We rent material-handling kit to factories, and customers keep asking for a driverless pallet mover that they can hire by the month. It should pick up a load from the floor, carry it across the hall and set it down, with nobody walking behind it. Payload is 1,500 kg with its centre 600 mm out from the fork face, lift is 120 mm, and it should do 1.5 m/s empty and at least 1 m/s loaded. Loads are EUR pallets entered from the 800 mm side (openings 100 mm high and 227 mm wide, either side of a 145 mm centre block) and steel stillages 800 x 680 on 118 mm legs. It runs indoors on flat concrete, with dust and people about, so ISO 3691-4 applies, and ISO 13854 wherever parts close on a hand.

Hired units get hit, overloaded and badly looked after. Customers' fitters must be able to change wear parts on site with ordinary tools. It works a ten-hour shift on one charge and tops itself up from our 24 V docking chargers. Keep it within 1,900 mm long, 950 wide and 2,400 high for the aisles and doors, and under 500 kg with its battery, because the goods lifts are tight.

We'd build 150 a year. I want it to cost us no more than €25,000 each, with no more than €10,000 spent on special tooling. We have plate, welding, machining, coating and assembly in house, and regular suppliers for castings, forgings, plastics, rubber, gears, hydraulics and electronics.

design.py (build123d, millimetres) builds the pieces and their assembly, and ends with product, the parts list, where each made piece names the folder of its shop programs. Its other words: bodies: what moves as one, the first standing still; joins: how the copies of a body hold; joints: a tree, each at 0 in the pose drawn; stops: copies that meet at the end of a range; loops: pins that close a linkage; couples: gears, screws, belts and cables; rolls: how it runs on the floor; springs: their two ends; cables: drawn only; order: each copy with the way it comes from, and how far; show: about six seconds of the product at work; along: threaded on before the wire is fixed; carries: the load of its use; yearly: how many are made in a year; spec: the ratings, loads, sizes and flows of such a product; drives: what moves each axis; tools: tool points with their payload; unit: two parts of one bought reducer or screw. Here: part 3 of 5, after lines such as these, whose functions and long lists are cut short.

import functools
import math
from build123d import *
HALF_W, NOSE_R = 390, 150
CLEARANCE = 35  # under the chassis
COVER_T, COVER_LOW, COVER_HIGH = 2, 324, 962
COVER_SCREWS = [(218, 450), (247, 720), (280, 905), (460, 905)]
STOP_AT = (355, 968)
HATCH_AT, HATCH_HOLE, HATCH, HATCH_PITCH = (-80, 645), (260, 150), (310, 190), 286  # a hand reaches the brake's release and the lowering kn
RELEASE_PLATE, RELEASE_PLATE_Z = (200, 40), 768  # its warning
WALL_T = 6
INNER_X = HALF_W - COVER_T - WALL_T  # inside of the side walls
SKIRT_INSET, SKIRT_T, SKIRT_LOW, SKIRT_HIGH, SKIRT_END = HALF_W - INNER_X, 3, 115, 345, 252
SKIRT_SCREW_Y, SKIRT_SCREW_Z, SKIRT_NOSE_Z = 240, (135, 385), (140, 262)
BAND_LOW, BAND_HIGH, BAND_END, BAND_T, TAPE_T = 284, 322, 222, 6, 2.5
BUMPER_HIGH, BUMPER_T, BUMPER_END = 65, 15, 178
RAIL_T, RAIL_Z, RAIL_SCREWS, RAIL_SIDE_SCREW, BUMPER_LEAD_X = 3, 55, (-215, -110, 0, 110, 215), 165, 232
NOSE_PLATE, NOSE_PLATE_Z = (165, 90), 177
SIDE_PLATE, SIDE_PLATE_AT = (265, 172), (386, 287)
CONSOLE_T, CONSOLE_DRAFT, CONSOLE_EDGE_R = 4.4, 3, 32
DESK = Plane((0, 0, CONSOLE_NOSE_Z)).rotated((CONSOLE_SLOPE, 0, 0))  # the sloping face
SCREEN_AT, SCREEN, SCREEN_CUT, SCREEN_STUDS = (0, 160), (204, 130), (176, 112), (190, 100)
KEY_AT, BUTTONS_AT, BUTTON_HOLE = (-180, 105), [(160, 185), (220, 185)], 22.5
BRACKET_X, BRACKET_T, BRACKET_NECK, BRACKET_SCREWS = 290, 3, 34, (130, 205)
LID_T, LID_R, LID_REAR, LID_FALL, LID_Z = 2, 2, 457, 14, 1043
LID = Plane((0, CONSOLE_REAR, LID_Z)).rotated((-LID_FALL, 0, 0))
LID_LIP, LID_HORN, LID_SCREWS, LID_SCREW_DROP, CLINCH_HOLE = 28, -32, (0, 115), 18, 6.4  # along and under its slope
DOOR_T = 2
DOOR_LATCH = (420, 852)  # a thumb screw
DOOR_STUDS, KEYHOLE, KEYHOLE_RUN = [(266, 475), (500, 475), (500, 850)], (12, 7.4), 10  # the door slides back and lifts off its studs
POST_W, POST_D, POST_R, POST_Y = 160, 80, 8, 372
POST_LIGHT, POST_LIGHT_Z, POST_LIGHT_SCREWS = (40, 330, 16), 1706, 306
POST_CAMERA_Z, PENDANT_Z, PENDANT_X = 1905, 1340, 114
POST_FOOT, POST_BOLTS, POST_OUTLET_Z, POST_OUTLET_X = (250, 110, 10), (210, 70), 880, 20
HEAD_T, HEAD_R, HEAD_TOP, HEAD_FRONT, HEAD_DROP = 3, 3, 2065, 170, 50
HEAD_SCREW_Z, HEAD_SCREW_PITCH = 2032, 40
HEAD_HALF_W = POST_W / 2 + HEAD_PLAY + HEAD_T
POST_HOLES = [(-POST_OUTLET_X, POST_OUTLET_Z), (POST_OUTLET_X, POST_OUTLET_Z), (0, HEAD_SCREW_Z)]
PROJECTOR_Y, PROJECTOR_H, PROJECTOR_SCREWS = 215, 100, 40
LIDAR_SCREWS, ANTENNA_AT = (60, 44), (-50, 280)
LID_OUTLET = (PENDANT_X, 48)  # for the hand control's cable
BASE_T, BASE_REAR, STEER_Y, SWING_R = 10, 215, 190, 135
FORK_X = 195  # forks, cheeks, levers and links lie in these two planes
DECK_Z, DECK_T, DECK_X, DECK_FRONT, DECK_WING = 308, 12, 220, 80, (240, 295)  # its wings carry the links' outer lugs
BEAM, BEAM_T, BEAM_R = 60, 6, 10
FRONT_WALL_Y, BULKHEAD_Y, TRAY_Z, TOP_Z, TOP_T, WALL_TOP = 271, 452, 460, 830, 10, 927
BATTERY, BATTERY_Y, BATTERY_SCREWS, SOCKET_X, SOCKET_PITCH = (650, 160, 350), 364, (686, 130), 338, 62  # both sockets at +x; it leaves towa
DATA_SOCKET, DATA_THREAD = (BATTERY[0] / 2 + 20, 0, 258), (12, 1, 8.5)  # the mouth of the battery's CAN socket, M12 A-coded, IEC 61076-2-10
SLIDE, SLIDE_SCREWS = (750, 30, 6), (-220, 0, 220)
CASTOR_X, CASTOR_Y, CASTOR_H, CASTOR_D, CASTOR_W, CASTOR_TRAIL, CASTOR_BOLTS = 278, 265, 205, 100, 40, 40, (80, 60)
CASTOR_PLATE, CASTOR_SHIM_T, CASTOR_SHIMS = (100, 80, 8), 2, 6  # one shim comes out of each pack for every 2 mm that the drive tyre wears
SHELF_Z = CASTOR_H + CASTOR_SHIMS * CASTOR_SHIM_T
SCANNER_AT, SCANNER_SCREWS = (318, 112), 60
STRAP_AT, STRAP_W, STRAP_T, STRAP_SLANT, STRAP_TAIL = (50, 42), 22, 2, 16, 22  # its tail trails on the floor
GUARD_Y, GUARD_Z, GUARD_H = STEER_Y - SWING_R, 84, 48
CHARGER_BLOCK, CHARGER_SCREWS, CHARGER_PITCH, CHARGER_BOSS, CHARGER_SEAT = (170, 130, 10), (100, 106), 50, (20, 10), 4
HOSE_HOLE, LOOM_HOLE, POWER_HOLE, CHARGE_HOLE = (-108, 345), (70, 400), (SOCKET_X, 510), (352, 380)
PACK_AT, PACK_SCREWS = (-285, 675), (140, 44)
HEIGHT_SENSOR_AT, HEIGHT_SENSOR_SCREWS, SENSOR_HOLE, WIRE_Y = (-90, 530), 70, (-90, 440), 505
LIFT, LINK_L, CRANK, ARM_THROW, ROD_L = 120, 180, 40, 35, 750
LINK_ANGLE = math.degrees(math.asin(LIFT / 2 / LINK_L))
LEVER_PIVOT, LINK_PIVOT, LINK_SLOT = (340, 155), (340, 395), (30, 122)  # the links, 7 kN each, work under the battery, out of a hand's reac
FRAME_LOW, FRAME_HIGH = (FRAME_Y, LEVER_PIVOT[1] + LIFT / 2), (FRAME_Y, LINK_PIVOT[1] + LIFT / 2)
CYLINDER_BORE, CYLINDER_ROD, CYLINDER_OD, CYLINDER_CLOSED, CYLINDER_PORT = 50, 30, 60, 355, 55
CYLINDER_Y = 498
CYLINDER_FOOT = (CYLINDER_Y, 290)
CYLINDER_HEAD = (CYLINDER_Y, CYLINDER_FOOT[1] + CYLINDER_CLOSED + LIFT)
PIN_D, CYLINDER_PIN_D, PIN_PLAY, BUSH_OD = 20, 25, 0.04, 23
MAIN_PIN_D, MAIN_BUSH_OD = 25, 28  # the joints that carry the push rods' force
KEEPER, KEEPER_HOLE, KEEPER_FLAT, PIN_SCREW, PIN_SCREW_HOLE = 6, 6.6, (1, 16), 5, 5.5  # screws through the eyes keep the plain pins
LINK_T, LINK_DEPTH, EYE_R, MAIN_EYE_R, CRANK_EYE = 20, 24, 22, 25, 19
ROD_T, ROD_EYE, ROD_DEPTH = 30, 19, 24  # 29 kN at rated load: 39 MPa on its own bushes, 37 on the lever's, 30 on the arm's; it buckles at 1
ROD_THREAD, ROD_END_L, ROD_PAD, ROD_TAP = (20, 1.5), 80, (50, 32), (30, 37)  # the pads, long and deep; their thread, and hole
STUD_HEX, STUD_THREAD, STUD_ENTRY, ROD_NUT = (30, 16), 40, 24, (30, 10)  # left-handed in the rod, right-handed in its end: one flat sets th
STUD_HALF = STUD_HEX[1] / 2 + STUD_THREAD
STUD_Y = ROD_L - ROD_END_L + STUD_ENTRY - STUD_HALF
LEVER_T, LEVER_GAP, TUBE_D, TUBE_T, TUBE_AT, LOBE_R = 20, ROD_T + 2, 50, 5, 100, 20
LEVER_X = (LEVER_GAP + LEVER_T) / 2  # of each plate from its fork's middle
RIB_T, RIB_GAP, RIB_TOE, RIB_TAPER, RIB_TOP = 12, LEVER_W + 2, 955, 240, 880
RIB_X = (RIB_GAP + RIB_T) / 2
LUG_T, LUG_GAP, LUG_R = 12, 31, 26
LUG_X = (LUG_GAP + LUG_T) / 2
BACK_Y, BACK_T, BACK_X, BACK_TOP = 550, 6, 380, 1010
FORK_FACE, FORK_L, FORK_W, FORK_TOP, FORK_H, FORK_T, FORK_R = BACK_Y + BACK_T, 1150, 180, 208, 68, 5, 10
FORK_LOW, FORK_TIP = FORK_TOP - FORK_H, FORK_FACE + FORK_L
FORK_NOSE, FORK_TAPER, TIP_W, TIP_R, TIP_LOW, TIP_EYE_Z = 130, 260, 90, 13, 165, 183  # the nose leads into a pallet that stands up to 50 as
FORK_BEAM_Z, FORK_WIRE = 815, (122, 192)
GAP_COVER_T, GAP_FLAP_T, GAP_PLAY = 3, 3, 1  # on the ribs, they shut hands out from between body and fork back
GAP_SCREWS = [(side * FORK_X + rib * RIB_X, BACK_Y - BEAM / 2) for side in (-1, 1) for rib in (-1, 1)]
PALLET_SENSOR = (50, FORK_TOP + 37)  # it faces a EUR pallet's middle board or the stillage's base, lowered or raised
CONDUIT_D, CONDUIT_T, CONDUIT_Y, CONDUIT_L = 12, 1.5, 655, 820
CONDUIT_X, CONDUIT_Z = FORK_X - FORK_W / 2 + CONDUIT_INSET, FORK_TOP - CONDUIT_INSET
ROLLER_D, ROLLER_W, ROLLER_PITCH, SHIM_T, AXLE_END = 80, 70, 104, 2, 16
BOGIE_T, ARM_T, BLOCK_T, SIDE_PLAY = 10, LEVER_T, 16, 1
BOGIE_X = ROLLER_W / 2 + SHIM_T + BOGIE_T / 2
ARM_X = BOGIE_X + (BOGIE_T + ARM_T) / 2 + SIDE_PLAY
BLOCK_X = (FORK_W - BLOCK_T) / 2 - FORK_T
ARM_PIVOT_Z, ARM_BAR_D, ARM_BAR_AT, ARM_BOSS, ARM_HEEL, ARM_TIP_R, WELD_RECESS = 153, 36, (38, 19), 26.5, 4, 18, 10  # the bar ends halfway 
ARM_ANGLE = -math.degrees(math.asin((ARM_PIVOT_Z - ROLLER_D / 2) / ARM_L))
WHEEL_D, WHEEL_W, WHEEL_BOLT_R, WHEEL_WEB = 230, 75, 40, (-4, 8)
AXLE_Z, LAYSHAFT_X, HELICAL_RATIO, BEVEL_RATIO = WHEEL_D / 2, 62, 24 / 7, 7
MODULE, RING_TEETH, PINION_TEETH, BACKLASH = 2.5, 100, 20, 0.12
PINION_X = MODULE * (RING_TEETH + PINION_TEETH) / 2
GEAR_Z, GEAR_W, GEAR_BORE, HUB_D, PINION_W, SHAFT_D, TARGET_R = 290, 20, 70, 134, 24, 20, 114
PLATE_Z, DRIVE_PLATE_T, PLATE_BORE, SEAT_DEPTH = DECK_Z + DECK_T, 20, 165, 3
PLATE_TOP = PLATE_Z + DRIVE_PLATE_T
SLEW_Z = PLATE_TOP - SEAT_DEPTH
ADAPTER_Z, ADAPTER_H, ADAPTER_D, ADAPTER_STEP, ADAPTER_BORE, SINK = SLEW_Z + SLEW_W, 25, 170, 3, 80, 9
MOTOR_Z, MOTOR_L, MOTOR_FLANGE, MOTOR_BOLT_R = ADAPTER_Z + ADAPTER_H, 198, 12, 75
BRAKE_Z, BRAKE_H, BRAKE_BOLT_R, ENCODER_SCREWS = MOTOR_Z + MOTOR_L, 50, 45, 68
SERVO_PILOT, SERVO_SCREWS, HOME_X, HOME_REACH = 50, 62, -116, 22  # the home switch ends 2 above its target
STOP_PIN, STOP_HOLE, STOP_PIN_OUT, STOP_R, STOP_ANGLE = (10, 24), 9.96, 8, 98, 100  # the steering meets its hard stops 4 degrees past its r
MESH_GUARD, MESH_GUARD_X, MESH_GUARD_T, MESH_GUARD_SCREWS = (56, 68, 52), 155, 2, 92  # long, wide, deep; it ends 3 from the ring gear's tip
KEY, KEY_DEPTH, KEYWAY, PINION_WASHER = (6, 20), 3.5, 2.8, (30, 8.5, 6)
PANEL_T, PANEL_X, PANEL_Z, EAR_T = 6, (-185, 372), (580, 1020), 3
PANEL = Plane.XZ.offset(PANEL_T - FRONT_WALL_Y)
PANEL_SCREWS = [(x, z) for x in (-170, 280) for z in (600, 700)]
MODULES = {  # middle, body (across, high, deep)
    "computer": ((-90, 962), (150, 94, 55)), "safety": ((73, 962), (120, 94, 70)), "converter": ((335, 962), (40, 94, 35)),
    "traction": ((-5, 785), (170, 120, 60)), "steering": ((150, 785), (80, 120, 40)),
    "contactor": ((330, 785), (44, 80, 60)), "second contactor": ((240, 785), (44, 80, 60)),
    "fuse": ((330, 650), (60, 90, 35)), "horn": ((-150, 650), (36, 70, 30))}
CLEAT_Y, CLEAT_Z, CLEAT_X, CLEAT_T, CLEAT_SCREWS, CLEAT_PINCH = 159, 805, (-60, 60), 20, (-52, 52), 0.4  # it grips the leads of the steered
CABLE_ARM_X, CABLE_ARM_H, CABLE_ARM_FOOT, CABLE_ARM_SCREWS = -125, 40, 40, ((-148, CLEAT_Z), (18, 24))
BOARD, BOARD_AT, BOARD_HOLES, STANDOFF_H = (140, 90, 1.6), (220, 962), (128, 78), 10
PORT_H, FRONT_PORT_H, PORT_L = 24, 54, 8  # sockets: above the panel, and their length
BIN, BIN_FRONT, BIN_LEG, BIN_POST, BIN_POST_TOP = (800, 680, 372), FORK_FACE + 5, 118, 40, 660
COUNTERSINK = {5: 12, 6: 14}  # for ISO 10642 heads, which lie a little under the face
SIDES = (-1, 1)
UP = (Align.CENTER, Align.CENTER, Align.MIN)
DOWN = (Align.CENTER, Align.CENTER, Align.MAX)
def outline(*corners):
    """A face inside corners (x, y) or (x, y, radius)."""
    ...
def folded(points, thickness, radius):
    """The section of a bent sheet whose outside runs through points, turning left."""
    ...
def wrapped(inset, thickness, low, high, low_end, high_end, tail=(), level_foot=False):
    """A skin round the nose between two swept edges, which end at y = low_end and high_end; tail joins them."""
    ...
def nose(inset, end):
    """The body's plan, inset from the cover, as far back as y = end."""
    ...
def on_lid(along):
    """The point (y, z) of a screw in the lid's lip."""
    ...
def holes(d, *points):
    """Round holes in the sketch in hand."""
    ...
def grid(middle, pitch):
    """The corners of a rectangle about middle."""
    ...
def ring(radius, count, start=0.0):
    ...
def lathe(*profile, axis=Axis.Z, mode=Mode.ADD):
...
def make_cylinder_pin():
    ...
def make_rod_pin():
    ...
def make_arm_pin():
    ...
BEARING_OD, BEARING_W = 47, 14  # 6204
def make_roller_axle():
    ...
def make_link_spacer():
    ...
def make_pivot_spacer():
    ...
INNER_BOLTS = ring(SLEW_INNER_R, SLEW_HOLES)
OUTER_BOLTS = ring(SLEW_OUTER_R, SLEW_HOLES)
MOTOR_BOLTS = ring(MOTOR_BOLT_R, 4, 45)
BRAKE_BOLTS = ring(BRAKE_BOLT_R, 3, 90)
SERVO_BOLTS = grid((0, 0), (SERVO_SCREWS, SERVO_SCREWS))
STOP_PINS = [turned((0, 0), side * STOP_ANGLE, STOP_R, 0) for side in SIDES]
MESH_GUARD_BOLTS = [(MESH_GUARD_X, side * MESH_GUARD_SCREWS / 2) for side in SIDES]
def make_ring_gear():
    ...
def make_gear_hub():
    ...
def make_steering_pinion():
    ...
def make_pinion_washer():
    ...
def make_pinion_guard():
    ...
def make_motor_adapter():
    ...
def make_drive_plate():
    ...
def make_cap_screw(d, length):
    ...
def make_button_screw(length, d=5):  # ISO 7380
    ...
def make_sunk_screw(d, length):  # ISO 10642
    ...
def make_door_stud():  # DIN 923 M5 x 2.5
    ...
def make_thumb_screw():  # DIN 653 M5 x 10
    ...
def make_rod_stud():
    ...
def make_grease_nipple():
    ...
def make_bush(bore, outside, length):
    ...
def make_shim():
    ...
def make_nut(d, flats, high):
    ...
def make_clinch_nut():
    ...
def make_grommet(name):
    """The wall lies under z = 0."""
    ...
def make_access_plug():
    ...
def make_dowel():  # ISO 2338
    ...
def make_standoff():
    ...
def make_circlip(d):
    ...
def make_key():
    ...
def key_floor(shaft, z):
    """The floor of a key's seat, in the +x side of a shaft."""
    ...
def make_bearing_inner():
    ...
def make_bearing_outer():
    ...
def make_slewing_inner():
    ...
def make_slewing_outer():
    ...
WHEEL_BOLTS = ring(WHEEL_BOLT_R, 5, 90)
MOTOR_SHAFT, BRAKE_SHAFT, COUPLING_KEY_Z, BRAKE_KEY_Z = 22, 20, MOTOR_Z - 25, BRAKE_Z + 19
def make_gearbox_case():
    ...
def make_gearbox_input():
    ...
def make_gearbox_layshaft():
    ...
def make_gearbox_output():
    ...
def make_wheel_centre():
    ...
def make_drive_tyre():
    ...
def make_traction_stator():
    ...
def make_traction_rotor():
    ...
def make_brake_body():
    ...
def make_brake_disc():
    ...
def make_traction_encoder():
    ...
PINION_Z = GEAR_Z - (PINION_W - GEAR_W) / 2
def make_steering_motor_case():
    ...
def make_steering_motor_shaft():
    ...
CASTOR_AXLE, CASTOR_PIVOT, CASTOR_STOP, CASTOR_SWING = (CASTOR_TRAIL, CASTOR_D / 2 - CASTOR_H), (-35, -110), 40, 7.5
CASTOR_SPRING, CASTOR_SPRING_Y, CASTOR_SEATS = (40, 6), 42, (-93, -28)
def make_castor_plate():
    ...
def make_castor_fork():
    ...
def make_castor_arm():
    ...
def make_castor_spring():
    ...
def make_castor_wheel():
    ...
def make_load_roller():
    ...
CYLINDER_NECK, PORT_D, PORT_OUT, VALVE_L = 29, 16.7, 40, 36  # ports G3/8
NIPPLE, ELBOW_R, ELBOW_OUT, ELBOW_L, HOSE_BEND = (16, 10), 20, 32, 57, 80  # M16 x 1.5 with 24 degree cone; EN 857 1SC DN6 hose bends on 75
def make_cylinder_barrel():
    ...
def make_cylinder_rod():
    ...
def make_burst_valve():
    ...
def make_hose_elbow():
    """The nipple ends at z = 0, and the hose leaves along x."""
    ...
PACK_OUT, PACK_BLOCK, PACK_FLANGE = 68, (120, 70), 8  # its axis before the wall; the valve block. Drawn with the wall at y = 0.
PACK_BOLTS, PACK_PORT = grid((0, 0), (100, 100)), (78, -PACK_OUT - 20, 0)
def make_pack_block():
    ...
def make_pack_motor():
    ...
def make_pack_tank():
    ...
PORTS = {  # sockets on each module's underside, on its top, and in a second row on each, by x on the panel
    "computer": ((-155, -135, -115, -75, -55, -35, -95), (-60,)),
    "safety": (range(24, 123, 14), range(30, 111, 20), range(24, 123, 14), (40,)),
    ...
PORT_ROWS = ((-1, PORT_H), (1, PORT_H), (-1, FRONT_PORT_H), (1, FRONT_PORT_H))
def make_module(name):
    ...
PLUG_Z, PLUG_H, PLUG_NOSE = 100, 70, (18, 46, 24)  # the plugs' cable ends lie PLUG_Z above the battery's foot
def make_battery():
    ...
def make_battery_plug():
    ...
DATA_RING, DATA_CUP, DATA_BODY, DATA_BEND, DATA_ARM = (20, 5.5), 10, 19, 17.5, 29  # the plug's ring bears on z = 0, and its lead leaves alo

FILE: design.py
def make_data_plug():
    with BuildPart() as plug:
        lathe((0, -DATA_THREAD[2]), (DATA_CUP / 2, -DATA_THREAD[2]), (DATA_CUP / 2, DATA_RING[1]), (DATA_BODY / 2, DATA_RING[1]), (DATA_BODY / 2, DATA_BEND + DATA_BODY / 2, 0.5), (0, DATA_BEND + DATA_BODY / 2))
        rod(DATA_BODY - 2, (0, 0, DATA_BEND), (DATA_ARM, 0, DATA_BEND))
    return plug.part


def make_data_plug_ring():
    (d, _, reach), (outside, high), bore = DATA_THREAD, DATA_RING, DATA_CUP / 2 + 0.05
    with BuildPart() as nut:
        lathe((bore, -reach), (d / 2 - 0.4, -reach), (d / 2, 0.4 - reach), (d / 2, 0), (outside / 2, 0), (outside / 2, high), (bore, high))
        with PolarLocations(outside / 2, 24):
            Box(0.7, 0.7, high, align=UP, mode=Mode.SUBTRACT)  # knurl
    return nut.part


CHARGER_STUD, TRACKS = CHARGER_BOSS[1] + 10, [(0, side * CHARGER_PITCH / 2) for side in SIDES]


def make_charging_strip():
    with BuildPart() as strip:
        with BuildSketch(Plane.XY.offset(4)):
            RectangleRounded(119, 34, 4)  # the foot that the block is moulded round
        extrude(amount=2)
        with BuildSketch(Plane.XY.offset(6)):
            RectangleRounded(115, 30, 4)
        extrude(amount=CHARGER_BLOCK[2] - 5.5)
        rod(6, (0, 0, 4), (0, 0, -CHARGER_STUD))  # M6, for the lead's lug
    return strip.part


def make_charging_block():
    length, width, high = CHARGER_BLOCK
    with BuildPart() as block:
        with BuildSketch(Plane.XZ):  # with a ramp at each end for the station's shoes
            add(outline((-length / 2, 0), (length / 2, 0), (length / 2, 2), (length / 2 - 22, high), (22 - length / 2, high), (-length / 2, 2)))
        extrude(amount=width / 2, both=True)
        with Locations(*TRACKS):
            Cylinder(CHARGER_BOSS[0] / 2, CHARGER_BOSS[1], align=DOWN)  # sleeves the stud through the wall
            add(make_charging_strip(), mode=Mode.SUBTRACT)
        with Locations(*[(x, y, high) for x, y in grid((0, 0), CHARGER_SCREWS)]):
            CounterBoreHole(2.75, 5.5, high - CHARGER_SEAT)  # the heads lie sunk, outside the tracks
    return block.part


def make_scanner():
    with BuildPart() as scanner:
        with BuildSketch():
            RectangleRounded(88, 88, 22)
        extrude(amount=26)
        lathe((0, 26), (33, 26), (41, 66), (41, 78, 5), (0, 78))  # the window, scanning 90 above the floor
        rod(12, (0, 44, 14), (0, 54, 14))
        for x, y in ring(SCANNER_SCREWS / 2, 4, 45):
            rod(5, (x, y, 0), (x, y, 10), Mode.SUBTRACT)
    return scanner.part


def make_lidar():
    with BuildPart() as lidar:
        with BuildSketch():
            RectangleRounded(84, 76, 12)
        extrude(amount=36)
        lathe((0, 36), (30, 36), (35, 74), (35, 92, 6), (0, 92))
        for x, y in grid((0, 0), LIDAR_SCREWS):
            rod(5, (x, y, 0), (x, y, 9), Mode.SUBTRACT)
    return lidar.part


def make_projector():
    with BuildPart() as projector:
        lathe((0, 0), (35, 0), (35, 12 - PROJECTOR_H), (30, 12 - PROJECTOR_H), (30, 14 - PROJECTOR_H), (0, 14 - PROJECTOR_H))
        for side in SIDES:
            rod(5, (side * PROJECTOR_SCREWS / 2, 0, 0), (side * PROJECTOR_SCREWS / 2, 0, -9), Mode.SUBTRACT)
    return projector.part


def make_projector_lens():
    with BuildPart() as lens:
        lathe((0, 14), (30, 14), (30, -14, 20), (0, -14))
    return lens.part


def make_antenna():
    with BuildPart() as antenna:
        lathe((0, -6), (4, -6), (4, 0), (8, 0), (8, 14), (5, 18), (4, 60, 3), (0, 60))
    return antenna.part


@functools.cache
def make_barrel_sensor(d, thread, collar, tail):
    """Its threaded nose points to -z, and its hexagon collar bears on z = 0."""
    with BuildPart() as sensor:
        with BuildSketch():
            RegularPolygon(collar / 2, 6, major_radius=False)
        extrude(amount=4)
        rod(d, (0, 0, -thread), (0, 0, tail))
    return sensor.part


def make_post_camera():
    with BuildPart() as camera:
        lathe((0, -26), (10, -26), (10, 0), (15, 0), (15, 6), (13, 8), (8, 8), (6, 5), (0, 5))
    return camera.part


def make_post_light():
    wide, long, high = POST_LIGHT
    with BuildPart() as light:
        with BuildSketch():
            RectangleRounded(wide, long, 10)
        extrude(amount=high)
        fillet(light.edges().group_by(Axis.Z)[-1], 6)
        with Locations(*[(0, side * POST_LIGHT_SCREWS / 2, high) for side in SIDES]):
            CounterBoreHole(2.25, 4.5, high - 5)
    return light.part


PENDANT, MAGNET, MAGNET_PITCH = (68, 60, 130), (20, 5), 70


def make_pendant():
    with BuildPart() as pendant:
        Box(*PENDANT)
        fillet(pendant.edges(), 12)
        for side in SIDES:
            rod(MAGNET[0] + 0.1, (-PENDANT[0] / 2, 0, side * MAGNET_PITCH / 2), (MAGNET[1] - PENDANT[0] / 2, 0, side * MAGNET_PITCH / 2), Mode.SUBTRACT)
    return pendant.part


def make_magnet():
    with BuildPart() as magnet:
        Cylinder(MAGNET[0] / 2, MAGNET[1], align=UP)
        chamfer(magnet.edges().filter_by(GeomType.CIRCLE), 0.15)
    return magnet.part


def make_pendant_controls():
    with BuildPart() as controls:
        with BuildSketch(Plane.YZ):
            RectangleRounded(34, 102, 8)
        extrude(amount=12)
        rod(10, (12, 0, -22), (30, 0, -22))
        with Locations((34, 0, -22)):
            Sphere(12)  # joystick
        rod(26, (12, 0, 28), (30, 0, 28))
    return controls.part


def make_screen_frame():
    with BuildPart() as frame:
        with BuildSketch():
            RectangleRounded(*SCREEN, 8)
        extrude(amount=5)
        with Locations((0, 0, 5)):
            Box(SCREEN[0] - 20, SCREEN[1] - 20, 2, align=DOWN, mode=Mode.SUBTRACT)
        with BuildSketch():
            RectangleRounded(SCREEN_CUT[0] - 2, SCREEN_CUT[1] - 2, 5)
        extrude(amount=-32)
        for x, y in grid((0, 0), SCREEN_STUDS):
            rod(4, (x, y, 0), (x, y, -10))
    return frame.part


def make_screen_glass():
    with BuildPart() as glass:
        Box(SCREEN[0] - 23, SCREEN[1] - 23, 2, align=UP)
    return glass.part


def panel_operator(*top):
    """The front of a 22 mm panel switch, with that profile above its collar."""
    with BuildPart() as operator:
        lathe((0, -12), (11, -12), (11, 0), (14.75, 0), (14.75, 10, 1.2), *top)
    return operator.part


def make_stop_button():
    return panel_operator((9, 10), (9, 16), (20, 16), (20, 32, 9), (0, 32))


def make_push_button():
    return panel_operator((11.5, 10), (11.5, 12, 1), (0, 12))


def make_key_switch():
    with BuildPart() as switch:
        add(panel_operator((10, 10), (10, 18, 1), (0, 18)))
        with BuildSketch(Plane.YZ):
            with Locations((0, 29)):
                RectangleRounded(22, 24, 7)
        extrude(amount=1.5, both=True)
    return switch.part


CONTACT_DEEP = 44


def make_contact_block():
    with BuildPart() as block:
        Cylinder(14.5, 14, align=DOWN)
        with Locations((0, 0, -14)):
            Box(20, 30, CONTACT_DEEP - 14, align=DOWN)
        Cylinder(11, 12, align=DOWN, mode=Mode.SUBTRACT)
    return block.part


def make_height_sensor():
    out = WIRE_Y - BULKHEAD_Y - WALL_T
    with BuildPart() as sensor:
        with BuildSketch():
            SlotCenterToCenter(HEIGHT_SENSOR_SCREWS, 14)
            holes(5.5, *[(side * HEIGHT_SENSOR_SCREWS / 2, 0) for side in SIDES])
        extrude(amount=3)
        with BuildSketch():
            RectangleRounded(52, 56, 10)
        extrude(amount=out + 12)
        for side in SIDES:
            rod(10, (0, 0, out), (0, side * 36, out))  # wire outlet and plug
    return sensor.part


def make_led_tape():
    with BuildPart() as tape:
        add(wrapped(SKIRT_INSET - TAPE_T, TAPE_T, BAND_LOW + 3, BAND_HIGH - 3, BAND_END - 3, BAND_END - 3))
    return tape.part


def make_bumper_strip():
    with BuildPart() as strip:
        with BuildSketch(Plane.XY.offset(CLEARANCE)):
            add(nose(SKIRT_INSET - BUMPER_T, BUMPER_END))
            add(nose(SKIRT_INSET, BUMPER_END), mode=Mode.SUBTRACT)
        extrude(amount=BUMPER_HIGH - CLEARANCE)
        rod(8, (BUMPER_LEAD_X, SKIRT_INSET, RAIL_Z), (BUMPER_LEAD_X, SKIRT_INSET + 8, RAIL_Z))  # outlet of its lead
        for spot, way in RAIL_HOLES:
            rod(4, spot, Vector(spot) - Vector(way) * 6, Mode.SUBTRACT)  # M4, in its carrier
    return strip.part


def make_earthing_strap():
    knee, floor = -STRAP_W / 2, STRAP_T - CLEARANCE
    with BuildPart() as strap:
        with BuildSketch(Plane.YZ):
            add(folded([(-knee, 0), (knee, 0), (knee - STRAP_SLANT, floor), (knee - STRAP_SLANT - STRAP_TAIL, floor)], STRAP_T, 3))
        extrude(amount=STRAP_W / 2, both=True)
        Hole(2.75)
    return strap.part


def make_stillage():
    (wide, long, high), post = BIN, BIN_POST
    with BuildPart() as stillage:
        Box(wide - 10, long - 10, high, align=UP)
        with BuildSketch(Plane.XY.offset(45)):
            Rectangle(wide, long)
            Rectangle(wide - 40, long - 40, mode=Mode.SUBTRACT)
        groove = extrude(amount=70, mode=Mode.PRIVATE)
        with Locations(*[(0, 0, k * 115) for k in range(3)]):
            add(groove, mode=Mode.SUBTRACT)  # corrugated walls
        with Locations((0, 0, 20)):
            Box(wide - 46, long - 46, high, align=UP, mode=Mode.SUBTRACT)
        with Locations(*[(x, y, -BIN_LEG) for x, y in grid((0, 0), (wide - post, long - post))]):
            Box(post, post, BIN_POST_TOP - FORK_TOP + BIN_LEG, align=UP)
            Cylinder(11, BIN_POST_TOP - FORK_TOP + BIN_LEG + 35, align=UP)  # stacking peg
    return stillage.part


# ---------------------------------------------------------------- Places. Where there are two sides, the copies at -x come first.
X, Y, Z = Vector(1, 0, 0), Vector(0, 1, 0), Vector(0, 0, 1)
FORKS = [side * FORK_X for side in SIDES]
STEER = Pos(0, STEER_Y, 0)
PINION = STEER * Pos(PINION_X, 0, 0) * Rot(0, 0, 180 / PINION_TEETH)
LEVER = Pos(0, *LEVER_PIVOT) * Rot(LINK_ANGLE, 0, 0)
ARM = Pos(0, *ARM_PIVOT) * Rot(ARM_ANGLE, 0, 0)
RODS = [Pos(x, *LEVER_CRANK) * Rot(ROD_ANGLE, 0, 0) for x in FORKS]
CASTORS = [Pos(side * CASTOR_X, CASTOR_Y, CASTOR_H) for side in SIDES]
ROLLERS = [(x, BOGIE_PIVOT[0] + side * ROLLER_PITCH / 2, BOGIE_PIVOT[1]) for x in FORKS for side in SIDES]
PACK = Pos(PACK_AT[0], FRONT_WALL_Y, PACK_AT[1])
TOP, TRAY, FLOOR = TOP_Z + TOP_T, TRAY_Z + WALL_T, CLEARANCE + BASE_T
WALL_X, DOOR_X = INNER_X + WALL_T, INNER_X + WALL_T + DOOR_T
TIP_Y, SENSOR_TAIL, BATTERY_Z = FORK_TIP - FORK_T, 38, TRAY + SLIDE[2]
SOCKETS = [(SOCKET_X, BATTERY_Y + side * SOCKET_PITCH / 2) for side in SIDES]  # load, charge
CHARGER = Plane((-WALL_X, *SIDE_PLATE_AT), Y, -X)


def at(point, way, x=None):
    """The place that puts a piece's origin at point and its z along way."""
    return Plane(origin=point, x_dir=x, z_dir=way).location


def pairs(*offsets):
    """x on both sides of each fork's middle."""
    return [x + side * offset for x in FORKS for side in SIDES for offset in offsets]


def copies(piece, places):
    return [place * piece for place in places]


def inward(pivot, grip):
    """Headed pins through both forks' planes, heads outside."""
    return [at((side * (FORK_X + grip / 2), *pivot), -side * X, Y) for side in SIDES]


def clipped(pins, grip):
    return [pin * Pos(0, 0, grip + END_PLAY + (CLIP_SLOT - CLIP_T) / 2) for pin in pins]

def sunk(d, mouth, way):
    """A countersunk screw in its hole."""
    return at(Vector(mouth) + Vector(way) * (COUNTERSINK[d] / 2 - 1.12 * d), -Vector(way))


def sideways(x, points):
    """Screws that go in from both sides of the body."""
    return [at((side * x, *point), side * X) for side in SIDES for point in points]


LINK_PINS = inward(LEVER_PIVOT, LINK_GRIP) + inward(LINK_PIVOT, LINK_GRIP)
LEVER_PINS, FRAME_PINS = inward(FRAME_LOW, FRAME_GRIP), inward(FRAME_HIGH, FRAME_GRIP)
BOGIE_PINS = inward(BOGIE_PIVOT, BOGIE_GRIP)
CYLINDER_PINS = [at((0, *pivot), X, Z) for pivot in (CYLINDER_FOOT, CYLINDER_HEAD)]
ROD_PINS = [link * at((side * FORK_X, *pin), side * X, Y) for link, pin in ((LEVER, (LINK_L, -CRANK)), (ARM, (0, ARM_THROW))) for side in SIDES]
ARM_PINS = [at((x, *ARM_PIVOT), X, Y) for x in FORKS]
NIPPLES = [*[pin * Pos(0, 0, ROD_PIN_END) for pin in ROD_PINS], *[pin * at((0, 0, -PIN_HEAD), -Z) for pin in LINK_PINS + LEVER_PINS + FRAME_PINS],
           *[pin * at((0, 0, side * ARM_PIN_END), side * Z) for side in SIDES for pin in ARM_PINS]]
BEARINGS = [at((x + side * (ROLLER_W - BEARING_W) / 2, y, z), X) for x, y, z in ROLLERS for side in SIDES]
KEEPERS = [link * Pos(side * (FORK_X - LEVER_X), 0, 0) * at(seat, way) for link, seat, way in ((LEVER, LEVER_KEEPER, Y), (ARM, ARM_KEEPER, -Y)) for side in SIDES]
ROD_STUDS = [place * at((0, STUD_Y, 0), Y, X) for place in RODS]
DATA_PLUG = Pos(0, BATTERY_Y, BATTERY_Z) * at(DATA_SOCKET, X, -Z)
ELBOWS = [at((-PORT_OUT - VALVE_L, CYLINDER_Y, CYLINDER_FOOT[1] + CYLINDER_PORT), -X, -Y), PACK * at(PACK_PORT, X, -Z)]
STOPS = [at((side * HALF_W, *STOP_AT), side * X, Y) for side in SIDES]

if __name__ == "__main__":
    assembly = Compound(children=[
        # Chassis
        Pos(0, 0, DECK_Z) * make_deck(),  # Deck-1
        *copies(make_cheek(), [Pos(x, 0, 0) for x in FORKS]),  # Cheek
        Pos(0, BULKHEAD_Y - BEAM / 2, DECK_Z - BEAM / 2) * make_chassis_beam(),  # Chassis beam-1
        Pos(0, 0, CLEARANCE) * make_bumper_plate(),  # Bumper plate-1
        Pos(0, 0, 0) * make_bumper_rail(),  # Bumper rail-1
        *copies(make_castor_shelf(), [place * Pos(0, 0, SHELF_Z - CASTOR_H + BASE_T / 2) * Rot(0, turn, 0) for place, turn in zip(CASTORS, (180, 0))]),  # Castor shelf
        Pos(0, BULKHEAD_Y, 0) * make_bulkhead(),  # Bulkhead-1
        *copies(make_cylinder_foot_lug(), [Pos(side * LUG_X, 0, 0) for side in SIDES]),  # Cylinder foot lug
        Pos(0, 0, TRAY_Z) * make_battery_tray(),  # Battery tray-1
        Pos(0, FRONT_WALL_Y, 0) * make_front_wall(),  # Front wall-1
        Pos(0, 0, TOP_Z) * make_top_plate(),  # Top plate-1
        *copies(make_link_lug(), [Pos(x, 0, 0) for x in pairs(LEVER_X)]),  # Link lug
        *copies(make_side_wall(), [Pos(side * (INNER_X + WALL_T / 2), 0, 0) for side in SIDES]),  # Side wall
        *copies(make_castor_shim(), [place * Pos(0, 0, k * CASTOR_SHIM_T) for place in CASTORS for k in range(CASTOR_SHIMS)]),  # Castor shim
        *copies(make_castor_plate(), CASTORS),  # Castor plate
        *copies(make_castor_fork(), CASTORS),  # Castor fork
        *copies(make_castor_arm(), CASTORS),  # Castor arm
        *copies(make_castor_spring(), [place * Pos(0, CASTOR_SPRING_Y, CASTOR_SEATS[0]) for place in CASTORS]),  # Castor spring
        *copies(make_castor_wheel(), [place * Pos(0, *CASTOR_AXLE) for place in CASTORS]),  # Castor wheel
        *copies(make_cap_screw(8, 30), [place * at((x, y, -6), -Z) for place in CASTORS for x, y in grid((0, 0), CASTOR_BOLTS)]),  # Castor screw
        # Drive unit
        STEER * Pos(0, 0, PLATE_TOP) * make_drive_plate(),  # Drive plate-1
        *copies(make_dowel(), [STEER * Pos(x, y, DECK_Z) for x, y in PLATE_DOWELS]),  # Plate dowel
        *copies(make_cap_screw(12, 35), [STEER * Pos(x, y, PLATE_TOP) for x, y in PLATE_BOLTS]),  # Plate screw
        STEER * Pos(0, 0, SLEW_Z) * make_slewing_outer(),  # Slewing outer ring-1
        STEER * Pos(0, 0, SLEW_Z) * make_slewing_inner(),  # Slewing inner ring-1
        *copies(make_cap_screw(8, 30), [STEER * Pos(x, y, ADAPTER_Z - SINK) for x, y in OUTER_BOLTS]),  # Slewing screw
        STEER * Pos(0, 0, GEAR_Z) * make_ring_gear(),  # Ring gear-1
        *copies(make_dowel(), [*[STEER * Pos(x, y, PLATE_Z - STOP_PIN_OUT) for x, y in STOP_PINS], STEER * at((STOP_R, 0, GEAR_Z + GEAR_W + STOP_PIN_OUT), -Z)]),  # Stop pin
        STEER * Pos(0, 0, GEAR_Z + GEAR_W) * make_gear_hub(),  # Gear hub-1
        STEER * Pos(0, 0, ADAPTER_Z) * make_motor_adapter(),  # Motor adapter-1
        *copies(make_cap_screw(8, 100), [STEER * Pos(x, y, MOTOR_Z - SINK) for x, y in INNER_BOLTS]),  # Gearbox screw
        STEER * make_gearbox_case(),  # Gearbox case-1
        STEER * make_gearbox_input(),  # Gearbox input-1
        STEER * Pos(LAYSHAFT_X, 0, 0) * make_gearbox_layshaft(),  # Gearbox layshaft-1
        STEER * Pos(0, 0, AXLE_Z) * make_gearbox_output(),  # Gearbox output-1
        STEER * Pos(0, 0, AXLE_Z) * make_wheel_centre(),  # Wheel centre-1
        STEER * Pos(0, 0, AXLE_Z) * make_drive_tyre(),  # Drive tyre-1
        *copies(make_cap_screw(10, 25), [STEER * at((WHEEL_WEB[0], y, AXLE_Z + z), -X) for y, z in WHEEL_BOLTS]),  # Wheel screw
        STEER * Pos(0, 0, MOTOR_Z) * make_traction_stator(),  # Traction stator-1
        STEER * Pos(0, 0, MOTOR_Z) * make_traction_rotor(),  # Traction rotor-1
        *copies(make_cap_screw(8, 25), [STEER * Pos(x, y, MOTOR_Z + MOTOR_FLANGE) for x, y in MOTOR_BOLTS]),  # Motor screw
        STEER * Pos(0, 0, BRAKE_Z) * make_brake_body(),  # Brake body-1
        STEER * Pos(0, 0, BRAKE_Z) * make_brake_disc(),  # Brake disc-1
        *copies(make_cap_screw(5, 60), [STEER * Pos(x, y, BRAKE_Z + BRAKE_H) for x, y in BRAKE_BOLTS]),  # Brake screw
        STEER * Pos(0, 0, BRAKE_Z + BRAKE_H) * make_traction_encoder(),  # Traction encoder-1
        *copies(make_cap_screw(4, 8), [STEER * Pos(side * ENCODER_SCREWS / 2, 0, BRAKE_Z + BRAKE_H + 2) for side in SIDES]),  # Encoder screw
        *copies(make_key(), [place * key_floor(shaft, z).location for place, shaft, z in (
            (STEER, MOTOR_SHAFT, COUPLING_KEY_Z), (STEER, BRAKE_SHAFT, BRAKE_KEY_Z), (PINION, SHAFT_D, PINION_Z + PINION_W / 2))]),  # Key
        STEER * Pos(PINION_X, 0, PLATE_TOP) * make_steering_motor_case(),  # Steering motor-1
        PINION * Pos(0, 0, PLATE_TOP) * make_steering_motor_shaft(),  # Steering shaft-1
        *copies(make_cap_screw(6, 20), [STEER * Pos(PINION_X + x, y, PLATE_TOP + 10) for x, y in SERVO_BOLTS]),  # Steering motor screw
        PINION * Pos(0, 0, PINION_Z) * make_steering_pinion(),  # Steering pinion-1
        PINION * at((0, 0, PINION_Z), -Z) * make_pinion_washer(),  # Pinion washer-1
        PINION * at((0, 0, PINION_Z - PINION_WASHER[2]), -Z) * make_cap_screw(8, 20),  # Pinion screw-1
        STEER * Pos(0, 0, PLATE_Z) * make_pinion_guard(),  # Pinion guard-1
        *copies(make_button_screw(10), [STEER * at((x, y, PLATE_Z - MESH_GUARD_T), -Z) for x, y in MESH_GUARD_BOLTS]),  # Pinion guard screw
        STEER * Pos(HOME_X, 0, PLATE_TOP) * make_barrel_sensor(12, HOME_REACH, 17, SENSOR_TAIL),  # Home switch-1
        STEER * Pos(-TARGET_R, 0, GEAR_Z + GEAR_W) * make_cap_screw(6, 12),  # Target screw-1
        # Fork frame
        Pos(0, BACK_Y, 0) * make_fork_back(),  # Fork back-1
        *copies(make_fork_rib(), [Pos(x, 0, 0) for x in pairs(RIB_X)]),  # Fork rib
        Pos(0, BACK_Y - BEAM / 2, FORK_BEAM_Z + BEAM / 2) * Rot(180, 0, 0) * make_fork_beam(),  # Fork beam-1
        *copies(make_cylinder_head_lug(), [Pos(side * LUG_X, 0, 0) for side in SIDES]),  # Cylinder head lug
        *copies(make_fork_blade(), [Pos(x, 0, 0) for x in FORKS]),  # Fork blade
        *copies(make_fork_conduit(), [at((side * CONDUIT_X, CONDUIT_Y, CONDUIT_Z), Y) for side in SIDES]),  # Fork conduit
        *copies(make_fork_tip(), [Pos(x, FORK_TIP, 0) for x in FORKS]),  # Fork tip
        *copies(make_pivot_block(), [Pos(x, *ARM_PIVOT) for x in pairs(BLOCK_X)]),  # Pivot block
        *copies(make_barrel_sensor(18, FORK_T, 24, SENSOR_TAIL), [at((x, TIP_Y, TIP_EYE_Z), -Y, X) for x in FORKS]),  # Tip sensor
        at((PALLET_SENSOR[0], BACK_Y, PALLET_SENSOR[1]), -Y, X) * make_barrel_sensor(18, BACK_T, 24, SENSOR_TAIL),  # Pallet sensor-1
        Pos(0, 0, RIB_TOP) * make_gap_cover(),  # Gap cover-1
        Pos(0, 0, RIB_TOP + GAP_COVER_T) * make_gap_flap(),  # Gap flap-1
        *copies(make_button_screw(12), [Pos(*spot, RIB_TOP + GAP_COVER_T) for spot in GAP_SCREWS]),  # Gap cover screw
        # Lift linkage
        *copies(make_lever_plate(), [LEVER * Pos(x, 0, 0) for x in pairs(LEVER_X)]),  # Lever plate
        LEVER * Pos(0, TUBE_AT, 0) * make_lever_tube(),  # Lever tube-1
        *copies(make_upper_link(), [Pos(x, *LINK_PIVOT) * Rot(LINK_ANGLE, 0, 0) for x in FORKS]),  # Upper link
        *copies(make_link_spacer(), [at((x, *FRAME_HIGH), X) for x in pairs((RIB_GAP + LINK_T) / 4)]),  # Link spacer
        *copies(make_pivot_spacer(), [at((x, *pivot), X) for pivot in (LEVER_PIVOT, LINK_PIVOT) for x in pairs((LEVER_GAP + LINK_T) / 4)]),  # Pivot spacer
        *copies(make_push_rod(), RODS),  # Push rod
        *copies(make_rod_end(), [place * Pos(0, ROD_L, 0) for place in RODS]),  # Rod end
        *copies(make_rod_stud(), ROD_STUDS),  # Rod stud
        *copies(make_nut(ROD_THREAD[0], *ROD_NUT), [place * Pos(0, 0, STUD_HALF - STUD_ENTRY - ROD_NUT[1]) for place in ROD_STUDS]),  # Rod nut
        *copies(make_nut(ROD_THREAD[0], *ROD_NUT), [place * Pos(0, 0, STUD_ENTRY - STUD_HALF) for place in ROD_STUDS]),  # Left-hand nut
        *copies(make_arm_bar(), [ARM * Pos(x, *ARM_BAR_AT) for x in FORKS]),  # Arm bar
        *copies(make_arm_cheek(), [ARM * Pos(x, 0, 0) for x in pairs(ARM_X)]),  # Arm cheek
        *copies(make_arm_crank(), [ARM * Pos(x, 0, 0) for x in pairs(LEVER_X)]),  # Arm crank
        *copies(make_bogie_plate(), [Pos(x, *BOGIE_PIVOT) for x in pairs(BOGIE_X)]),  # Bogie plate
        *copies(make_roller_axle(), [at(roller, X) for roller in ROLLERS]),  # Roller axle
        *copies(make_load_roller(), [at(roller, X) for roller in ROLLERS]),  # Load roller
        *copies(make_bearing_inner(), BEARINGS),  # Roller bearing inner
        *copies(make_bearing_outer(), BEARINGS),  # Roller bearing outer
        *copies(make_shim(), [at((x + side * ROLLER_W / 2, y, z), side * X) for x, y, z in ROLLERS for side in SIDES]),  # Roller shim
        *copies(make_link_pin(), LINK_PINS),  # Link pin
        *copies(make_lever_pin(), LEVER_PINS),  # Lever pin
        *copies(make_frame_pin(), FRAME_PINS),  # Frame pin
        *copies(make_bogie_pin(), BOGIE_PINS),  # Bogie pin
        *copies(make_cylinder_pin(), CYLINDER_PINS),  # Cylinder pin
        *copies(make_rod_pin(), ROD_PINS),  # Rod pin
        *copies(make_arm_pin(), ARM_PINS),  # Arm pin
        *copies(make_grease_nipple(), NIPPLES),  # Grease nipple
        *copies(make_circlip(PIN_D), clipped(LINK_PINS, LINK_GRIP) + clipped(FRAME_PINS, FRAME_GRIP) + clipped(BOGIE_PINS, BOGIE_GRIP)),  # Circlip
        *copies(make_circlip(MAIN_PIN_D), clipped(LEVER_PINS, FRAME_GRIP)),  # Lever circlip
        *copies(make_button_screw(16, KEEPER), KEEPERS),  # Keeper screw
        *copies(make_cap_screw(PIN_SCREW, 25), [pin * at((-LUG_R, 0, LUG_X), -X) for pin in CYLINDER_PINS]),  # Cylinder pin screw
        *copies(make_sunk_screw(PIN_SCREW, 16), [sunk(PIN_SCREW, (x, ARM_PIVOT[0], ARM_PIVOT_Z - LOBE_R), Z) for x in pairs(BLOCK_X)]),  # Arm pin screw
        *copies(make_bush(PIN_D, BUSH_OD, LINK_T), [at((x - LINK_T / 2, *pivot), X, Y) for pivot in (LEVER_PIVOT, LINK_PIVOT, FRAME_HIGH) for x in FORKS]),  # Long bush
        *copies(make_bush(MAIN_PIN_D, MAIN_BUSH_OD, ROD_T), [at((x - ROD_T / 2, *pivot), X, Y) for pivot in (LEVER_CRANK, ARM_CRANK) for x in FORKS]),  # Rod bush
        *copies(make_bush(MAIN_PIN_D, MAIN_BUSH_OD, LEVER_T), [at((x - LEVER_T / 2, *pivot), X, Y) for pivot, offset in ((FRAME_LOW, LEVER_X), (ARM_PIVOT, ARM_X)) for x in pairs(offset)]),  # Short bush
        *copies(make_bush(PIN_D, BUSH_OD, BOGIE_T), [at((x - BOGIE_T / 2, *BOGIE_PIVOT), X, Z) for x in pairs(BOGIE_X)]),  # Bogie bush
        # Hydraulics
        Pos(0, *CYLINDER_FOOT) * make_cylinder_barrel(),  # Cylinder barrel-1
        Pos(0, *CYLINDER_HEAD) * make_cylinder_rod(),  # Cylinder rod-1
        at((-PORT_OUT, CYLINDER_Y, CYLINDER_FOOT[1] + CYLINDER_PORT), -X) * make_burst_valve(),  # Burst valve-1
        *copies(make_hose_elbow(), ELBOWS),  # Hose elbow
        PACK * make_pack_block(),  # Pump block-1
        PACK * Pos(0, -PACK_OUT, PACK_BLOCK[1] / 2) * make_pack_motor(),  # Pump motor-1
        *copies(make_cap_screw(6, 20), [PACK * at((x, y - PACK_OUT, side * (PACK_BLOCK[1] / 2 + PACK_FLANGE)), side * Z) for side in SIDES for x, y in PACK_BOLTS]),  # Pack screw
        PACK * Pos(0, -PACK_OUT, -PACK_BLOCK[1] / 2) * make_pack_tank(),  # Oil tank-1
        *copies(make_cap_screw(6, 12), [PACK * at((x, -6, z), -Y) for x, z in grid((0, 0), PACK_SCREWS)]),  # Pump screw
        # Electrics
        PANEL.location * make_electrical_panel(),  # Electrical panel-1
        *copies(make_cap_screw(6, 12), [PANEL.location * Pos(*spot) for spot in PANEL_SCREWS]),  # Panel screw
        PANEL.location * Pos(*MODULES["computer"][0]) * make_module("computer"),  # Navigation computer-1
        PANEL.location * Pos(*MODULES["safety"][0]) * make_module("safety"),  # Safety controller-1
        PANEL.location * Pos(*MODULES["converter"][0]) * make_module("converter"),  # Converter-1
        PANEL.location * Pos(*MODULES["traction"][0]) * make_module("traction"),  # Traction drive-1
        PANEL.location * Pos(*MODULES["steering"][0]) * make_module("steering"),  # Steering drive-1
        *copies(make_module("contactor"), [PANEL.location * Pos(*MODULES[name][0]) for name in ("contactor", "second contactor")]),  # Contactor
        PANEL.location * Pos(*MODULES["fuse"][0]) * make_module("fuse"),  # Main fuse-1
        PANEL.location * Pos(*MODULES["horn"][0]) * make_module("horn"),  # Horn-1
        *copies(make_cap_screw(4, 8), [PANEL.location * Pos(x + u, z + v, EAR_T) for name, ((x, z), _) in MODULES.items() for u, v in module_screws(name)]),  # Module screw
        Pos(0, 0, 0) * make_cable_arm(),  # Cable arm-1
        *copies(make_cap_screw(4, 8), [PANEL.location * Pos(*spot, BRACKET_T) for spot in grid(*CABLE_ARM_SCREWS)]),  # Cable arm screw
        *copies(make_clinch_nut(), [at((x, CLEAT_Y + BRACKET_T, CLEAT_Z), Y) for x in CLEAT_SCREWS]),  # Cleat nut
        Pos(0, CLEAT_Y, CLEAT_Z) * make_cable_cleat(),  # Cable cleat-1
        *copies(make_cap_screw(5, 30), [at((x, CLEAT_Y - CLEAT_T, CLEAT_Z), -Y) for x in CLEAT_SCREWS]),  # Cleat screw
        *copies(make_standoff(), [PANEL.location * Pos(*spot) for spot in grid(BOARD_AT, BOARD_HOLES)]),  # Standoff
        PANEL.location * Pos(*BOARD_AT, STANDOFF_H) * make_distribution_board(),  # Distribution board-1
        *copies(make_cap_screw(3, 6), [PANEL.location * Pos(*spot, STANDOFF_H + BOARD[2]) for spot in grid(BOARD_AT, BOARD_HOLES)]),  # Board screw
        *copies(make_battery_slide(), [Pos(0, y, TRAY) for y in SLIDES]),  # Battery slide
        *copies(make_sunk_screw(5, 12), [sunk(5, (x, y, BATTERY_Z), -Z) for y in SLIDES for x in SLIDE_SCREWS]),  # Slide screw
        Pos(0, BATTERY_Y, BATTERY_Z) * make_battery(),  # Battery-1
        *copies(make_battery_plug(), [Pos(*socket, BATTERY_Z + PLUG_Z) for socket in SOCKETS]),  # Battery plug
        DATA_PLUG * make_data_plug(),  # Data plug-1
        DATA_PLUG * make_data_plug_ring(),  # Data plug ring-1
        *copies(make_cap_screw(6, 16), [Pos(x, y, BATTERY_Z + 4) for x, y in grid((0, BATTERY_Y), BATTERY_SCREWS)]),  # Battery screw
        CHARGER.location * make_charging_block(),  # Charging block-1
        *copies(make_charging_strip(), [CHARGER.location * Pos(*track) for track in TRACKS]),  # Charging strip
        *copies(make_nut(6, 10, 5.2), [CHARGER.location * at((*track, -CHARGER_BOSS[1]), -Z) for track in TRACKS]),  # Charger nut
        *copies(make_button_screw(10), [CHARGER.location * Pos(x, y, CHARGER_SEAT) for x, y in grid((0, 0), CHARGER_SCREWS)]),  # Charger screw
        *copies(make_scanner(), [Pos(side * SCANNER_AT[0], SCANNER_AT[1], FLOOR) * Rot(0, 0, side * 45) for side in SIDES]),  # Scanner
        *copies(make_button_screw(16), [at((x, y, CLEARANCE), -Z) for x, y in SCANNER_HOLES]),  # Scanner screw
        at((HEIGHT_SENSOR_AT[0], BULKHEAD_Y + WALL_T, HEIGHT_SENSOR_AT[1]), Y, X) * make_height_sensor(),  # Height sensor-1
        *copies(make_button_screw(10), [at((HEIGHT_SENSOR_AT[0] + side * HEIGHT_SENSOR_SCREWS / 2, BULKHEAD_Y + WALL_T + 3, HEIGHT_SENSOR_AT[1]), Y) for side in SIDES]),  # Height sensor screw
        at((HEIGHT_SENSOR_AT[0], WIRE_Y, FORK_BEAM_Z), -Z) * make_button_screw(8),  # Wire screw-1
        Pos(*STRAP_AT, CLEARANCE) * make_earthing_strap(),  # Earthing strap-1
        at((*STRAP_AT, CLEARANCE - 2), -Z) * make_button_screw(10),  # Strap screw-1
        *copies(make_grommet("Large grommet"), [*[at((x, BULKHEAD_Y, z), -Y) for x, z in (HOSE_HOLE, LOOM_HOLE)], at((POWER_HOLE[0], FRONT_WALL_Y, POWER_HOLE[1]), -Y), Pos(*CHARGE_HOLE, TRAY)]),  # Large grommet
        *copies(make_grommet("Small grommet"), [at((SENSOR_HOLE[0], BULKHEAD_Y, SENSOR_HOLE[1]), -Y), *[at((side * FORK_WIRE[0], BACK_Y, FORK_WIRE[1]), -Y) for side in SIDES]]),  # Small grommet
        # Sensor post
        Pos(0, POST_Y, 0) * make_post(),  # Post-1
        Pos(0, POST_Y, TOP) * make_post_foot(),  # Post foot-1
        *copies(make_cap_screw(10, 20), [Pos(x, y, TOP + POST_FOOT[2]) for x, y in grid((0, POST_Y), POST_BOLTS)]),  # Post screw
        *copies(make_grommet("Post grommet"), [at((x, POST_Y - POST_D / 2, z), -Y) for x, z in POST_HOLES]),  # Post grommet
        Pos(0, 0, 0) * make_post_head(),  # Post head-1
        *copies(make_button_screw(8, 4), sideways(HEAD_HALF_W, [(POST_Y + side * HEAD_SCREW_PITCH / 2, HEAD_SCREW_Z) for side in SIDES])),  # Head screw
        Pos(0, POST_Y, HEAD_TOP) * make_lidar(),  # Lidar-1
        *copies(make_button_screw(10), [at((x, y, HEAD_TOP - HEAD_T), -Z) for x, y in grid((0, POST_Y), LIDAR_SCREWS)]),  # Lidar screw
        Pos(0, PROJECTOR_Y, HEAD_TOP - HEAD_T) * make_projector(),  # Ring projector-1
        Pos(0, PROJECTOR_Y, HEAD_TOP - HEAD_T - PROJECTOR_H) * make_projector_lens(),  # Projector lens-1
        *copies(make_button_screw(10), [Pos(side * PROJECTOR_SCREWS / 2, PROJECTOR_Y, HEAD_TOP) for side in SIDES]),  # Projector screw
        Pos(*ANTENNA_AT, HEAD_TOP) * make_antenna(),  # Antenna-1
        at((0, POST_Y - POST_D / 2, POST_CAMERA_Z), -Y) * make_post_camera(),  # Post camera-1
        *copies(make_post_light(), [at((side * POST_W / 2, POST_Y, POST_LIGHT_Z), side * X, Y) for side in SIDES]),  # Post light
        *copies(make_button_screw(10, 4), sideways(POST_W / 2 + 5, [(POST_Y, POST_LIGHT_Z + side * POST_LIGHT_SCREWS / 2) for side in SIDES])),  # Light screw
        Pos(PENDANT_X, POST_Y, PENDANT_Z) * make_pendant(),  # Hand control-1
        Pos(PENDANT_X + PENDANT[0] / 2, POST_Y, PENDANT_Z) * make_pendant_controls(),  # Hand control keys-1
        *copies(make_magnet(), [at((POST_W / 2, POST_Y, PENDANT_Z + side * MAGNET_PITCH / 2), X) for side in SIDES]),  # Magnet
        # Covers
        at((0, GUARD_Y, GUARD_Z), -Y, X) * make_foot_guard(),  # Foot guard-1
        *copies(make_button_screw(10), [at((x, GUARD_Y - SKIRT_T, GUARD_Z), -Y) for x in FORKS]),  # Guard screw
        Pos(0, 0, 0) * make_skirt(),  # Skirt-1
        Pos(0, 0, 0) * make_led_tape(),  # LED tape-1
        Pos(0, 0, 0) * make_light_band(),  # Light band-1
        at((0, SKIRT_INSET, NOSE_PLATE_Z), -Y, X) * make_warning_plate(),  # Warning plate-1
        *copies(make_clinch_nut(), [at((side * (INNER_X - SKIRT_T), SKIRT_SCREW_Y, z), -side * X) for side in SIDES for z in SKIRT_SCREW_Z]),  # Skirt nut
        *copies(make_button_screw(12), sideways(WALL_X, [(SKIRT_SCREW_Y, z) for z in SKIRT_SCREW_Z]) + [at((x, SKIRT_INSET, z), -Y) for x in FORKS for z in SKIRT_NOSE_Z]),  # Skirt screw
        Pos(0, 0, 0) * make_bumper_strip(),  # Bumper strip-1

        *copies(make_button_screw(8, 4), [at(Vector(spot) + Vector(way) * RAIL_T, way) for spot, way in RAIL_HOLES]),  # Bumper screw
        *copies(make_access_plug(), [*sideways(WALL_X, [LEVER_PIVOT, LINK_PIVOT]), at((-WALL_X, *CYLINDER_FOOT), -X)]),  # Access plug
        Pos(0, 0, 0) * make_front_cover(),  # Front cover-1
        at((HATCH_AT[0], 0, HATCH_AT[1]), -Y, X) * make_hatch(),  # Hatch-1
        *copies(make_clinch_nut(), [at((x, COVER_T, z), Y) for x, z in HATCH_SCREWS]),  # Hatch nut
        at((HATCH_AT[0], 0, RELEASE_PLATE_Z), -Y, X) * make_release_plate(),  # Release plate-1
        *copies(make_button_screw(8), sideways(HALF_W, COVER_SCREWS)),  # Cover screw
        *copies(make_console_bracket(), [Pos(side * BRACKET_X, 0, 0) for side in SIDES]),  # Console bracket
        *copies(make_button_screw(10), [Pos(x, y, TOP + BRACKET_T) for x, y in BRACKET_FEET]),  # Bracket screw
        *copies(make_clinch_nut(), [DESK.location * at((side * BRACKET_X, along, -CONSOLE_T - BRACKET_T), -Z) for side in SIDES for along in BRACKET_SCREWS]),  # Bracket nut
        Pos(0, 0, 0) * make_console(),  # Console-1
        *copies(make_button_screw(10), [DESK.location * Pos(side * BRACKET_X, along) for side in SIDES for along in BRACKET_SCREWS]),  # Console screw
        DESK.location * Pos(*SCREEN_AT) * make_screen_frame(),  # Screen-1
        DESK.location * Pos(*SCREEN_AT, 3) * make_screen_glass(),  # Screen glass-1
        *copies(make_nut(4, 7, 3.2), [DESK.location * at((x, y, -CONSOLE_T), -Z) for x, y in grid(SCREEN_AT, SCREEN_STUDS)]),  # Screen nut
        *copies(make_stop_button(), STOPS),  # Stop button
        DESK.location * Pos(*KEY_AT) * make_key_switch(),  # Key switch-1
        *copies(make_push_button(), [DESK.location * Pos(*spot) for spot in BUTTONS_AT]),  # Push button
        *copies(make_contact_block(), [place * Pos(0, 0, -COVER_T) for place in STOPS]),  # Stop contacts
        DESK.location * Pos(*KEY_AT, -CONSOLE_T) * make_contact_block(),  # Key contacts-1
        *copies(make_contact_block(), [DESK.location * Pos(*spot, -CONSOLE_T) for spot in BUTTONS_AT]),  # Button contacts
        Pos(0, 0, 0) * make_rear_lid(),  # Rear lid-1
        LID.location * Pos(*LID_OUTLET) * make_grommet("Lid grommet"),  # Lid grommet-1
        *copies(make_clinch_nut(), [at((side * (HALF_W - COVER_T - LID_T), *on_lid(along)), -side * X) for side in SIDES for along in LID_SCREWS]),  # Lid nut
        *copies(make_button_screw(8), sideways(HALF_W, [on_lid(along) for along in LID_SCREWS])),  # Lid screw
        *copies(make_battery_door(), [Pos(side * (WALL_X + DOOR_T / 2), 0, 0) for side in SIDES]),  # Battery door
        *copies(make_door_stud(), sideways(WALL_X, DOOR_STUDS)),  # Door stud
        *copies(make_thumb_screw(), sideways(DOOR_X, [DOOR_LATCH]) + [at((x, -DOOR_T, z), -Y) for x, z in HATCH_SCREWS]),  # Door screw
        at((WALL_X, *SIDE_PLATE_AT), X, Y) * make_data_plate(),  # Data plate-1
        Pos(0, BIN_FRONT + BIN[1] / 2, FORK_TOP) * make_stillage(),  # Stillage-1
    ])


# ---------------------------------------------------------------- Product
def each(name, *numbers):
    """The names of a piece's copies: each("Pin", 3) is 1 to 3, each("Pin", 3, 4) is 3 to 4."""
    first, last = numbers if len(numbers) == 2 else (1, numbers[0])
    return [f"{name}-{k}" for k in range(first, last + 1)]


def one(*names):
    return [f"{name}-1" for name in names]


def half(name, count, side, skip=0):
    """The count copies on one side (0 or 1), after the first skip."""
    return each(name, skip + side * count + 1, skip + side * count + count)


def made(name, material, finish):
    return {name: {"folder": name.lower().replace(" ", "_"), "material": material, "finish": finish}}


def unit(bought, grams, finish, material="steel", **more):
    return {"bought": bought, "grams": grams, "finish": finish, "material": material, **more}


def thread(d, pitch, start, end, male=False):
    return {"male": male, "d": d, "pitch": pitch, "from": list(start), "to": list(end)}


def tapped(d, pitch, points, z, depth):
    return [thread(d, pitch, (x, y, z), (x, y, z - depth)) for x, y in points]


def put(names, *moves):
    """A step of the order; moves lead from its place outward."""
    names = [names] if isinstance(names, str) else names
    return {"put": names, **({"path": [list(move) for move in moves]} if moves else {})}


def group(name, *steps):
    return {"group": name, "steps": list(steps)}


def both(name, count, reach, skip=0):
    """Two steps, for what goes in from the two sides."""
    return [put(half(name, count, k, skip), side * reach * X) for k, side in enumerate(SIDES)]


def hinge(name, on, moves, point, axis=X, **more):
    return {"name": name, "type": "hinge", "on": on, "moves": moves, "at": list(point), "axis": list(axis), **more}


def on_castor(k, y, z):
    return [SIDES[k] * CASTOR_X, CASTOR_Y + y, CASTOR_H + z]


def cable(d, finish, *way, bend=None):
    """A cable along way, its corners bent on that radius or on 3.3 diameters. A body's name carries the points after it; the chassis carries the first."""
    body, points = "chassis", []
    for item in way:
        if isinstance(item, str):
            body = item
        else:
            points.append((body, Vector(item)))
    legs = [(b - a).normalized() for (_, a), (_, b) in zip(points, points[1:])]
    through = [(*points[0], legs[0])]
    for (body, corner), come, go in zip(points[1:], legs, legs[1:]):
        lead = max((bend or 3.3 * d) * math.tan(math.radians(come.get_angle(go)) / 2), 2)
        through += [(body, corner - come * lead, come), (body, corner + go * lead, go)]
    through.append((*points[-1], legs[-1]))
    return {"d": d, "finish": finish, "through": [[body, [round(v, 1) for v in point], [round(v, 3) for v in heading]] for body, point, heading in through]}


def coiled(lead, turns, radius, pitch):
    """Winds the top of a hanging lead into a coil, which pulls out."""
    start, *rest = lead["through"]
    (x, y, z), run_in = start[1], 3 * radius
    coil = [["chassis", [x + radius * u, y + radius * v, z - run_in - pitch * k / 4], [-v, u, -round(pitch / math.tau / radius, 2)]]
            for k, (u, v) in enumerate(turns * [(1, 0), (0, 1), (-1, 0), (0, -1)])]
    return {**lead, "through": [start, *coil, ["chassis", [x, y, z - 2 * run_in - pitch * turns], [0, 0, -1]], *rest]}


PORT_Y, FRONT_PORT_Y = [FRONT_WALL_Y - PANEL_T - out for out in (PORT_H, FRONT_PORT_H)]
LEFT_RISER, RIGHT_RISER, UNDER_TRAY, SCANNER_RISER = -196, 276, TRAY_Z - 12, (236, 157)
ARCH_Y, ARCH_Z = 50, 880  # of the steered motor's leads
PACK_Y, LOOM_Y = FRONT_WALL_Y - PACK_OUT, BACK_Y - 20
HOSE_ENDS = [(elbow * Pos(ELBOW_L, 0, ELBOW_OUT)).position for elbow in ELBOWS]


def port(name, row, k, lane):
    """The way from height lane into a module's socket; rows 0 and 2 are on its underside, rows 1 and 3 on its top."""
    (_, z), (_, high, _) = MODULES[name]
    x, (side, out) = PORTS[name][row][k], PORT_ROWS[row]
    y = FRONT_WALL_Y - PANEL_T - out
    return [(x, y, lane), (x, y, z + side * (high / 2 + PORT_L))]
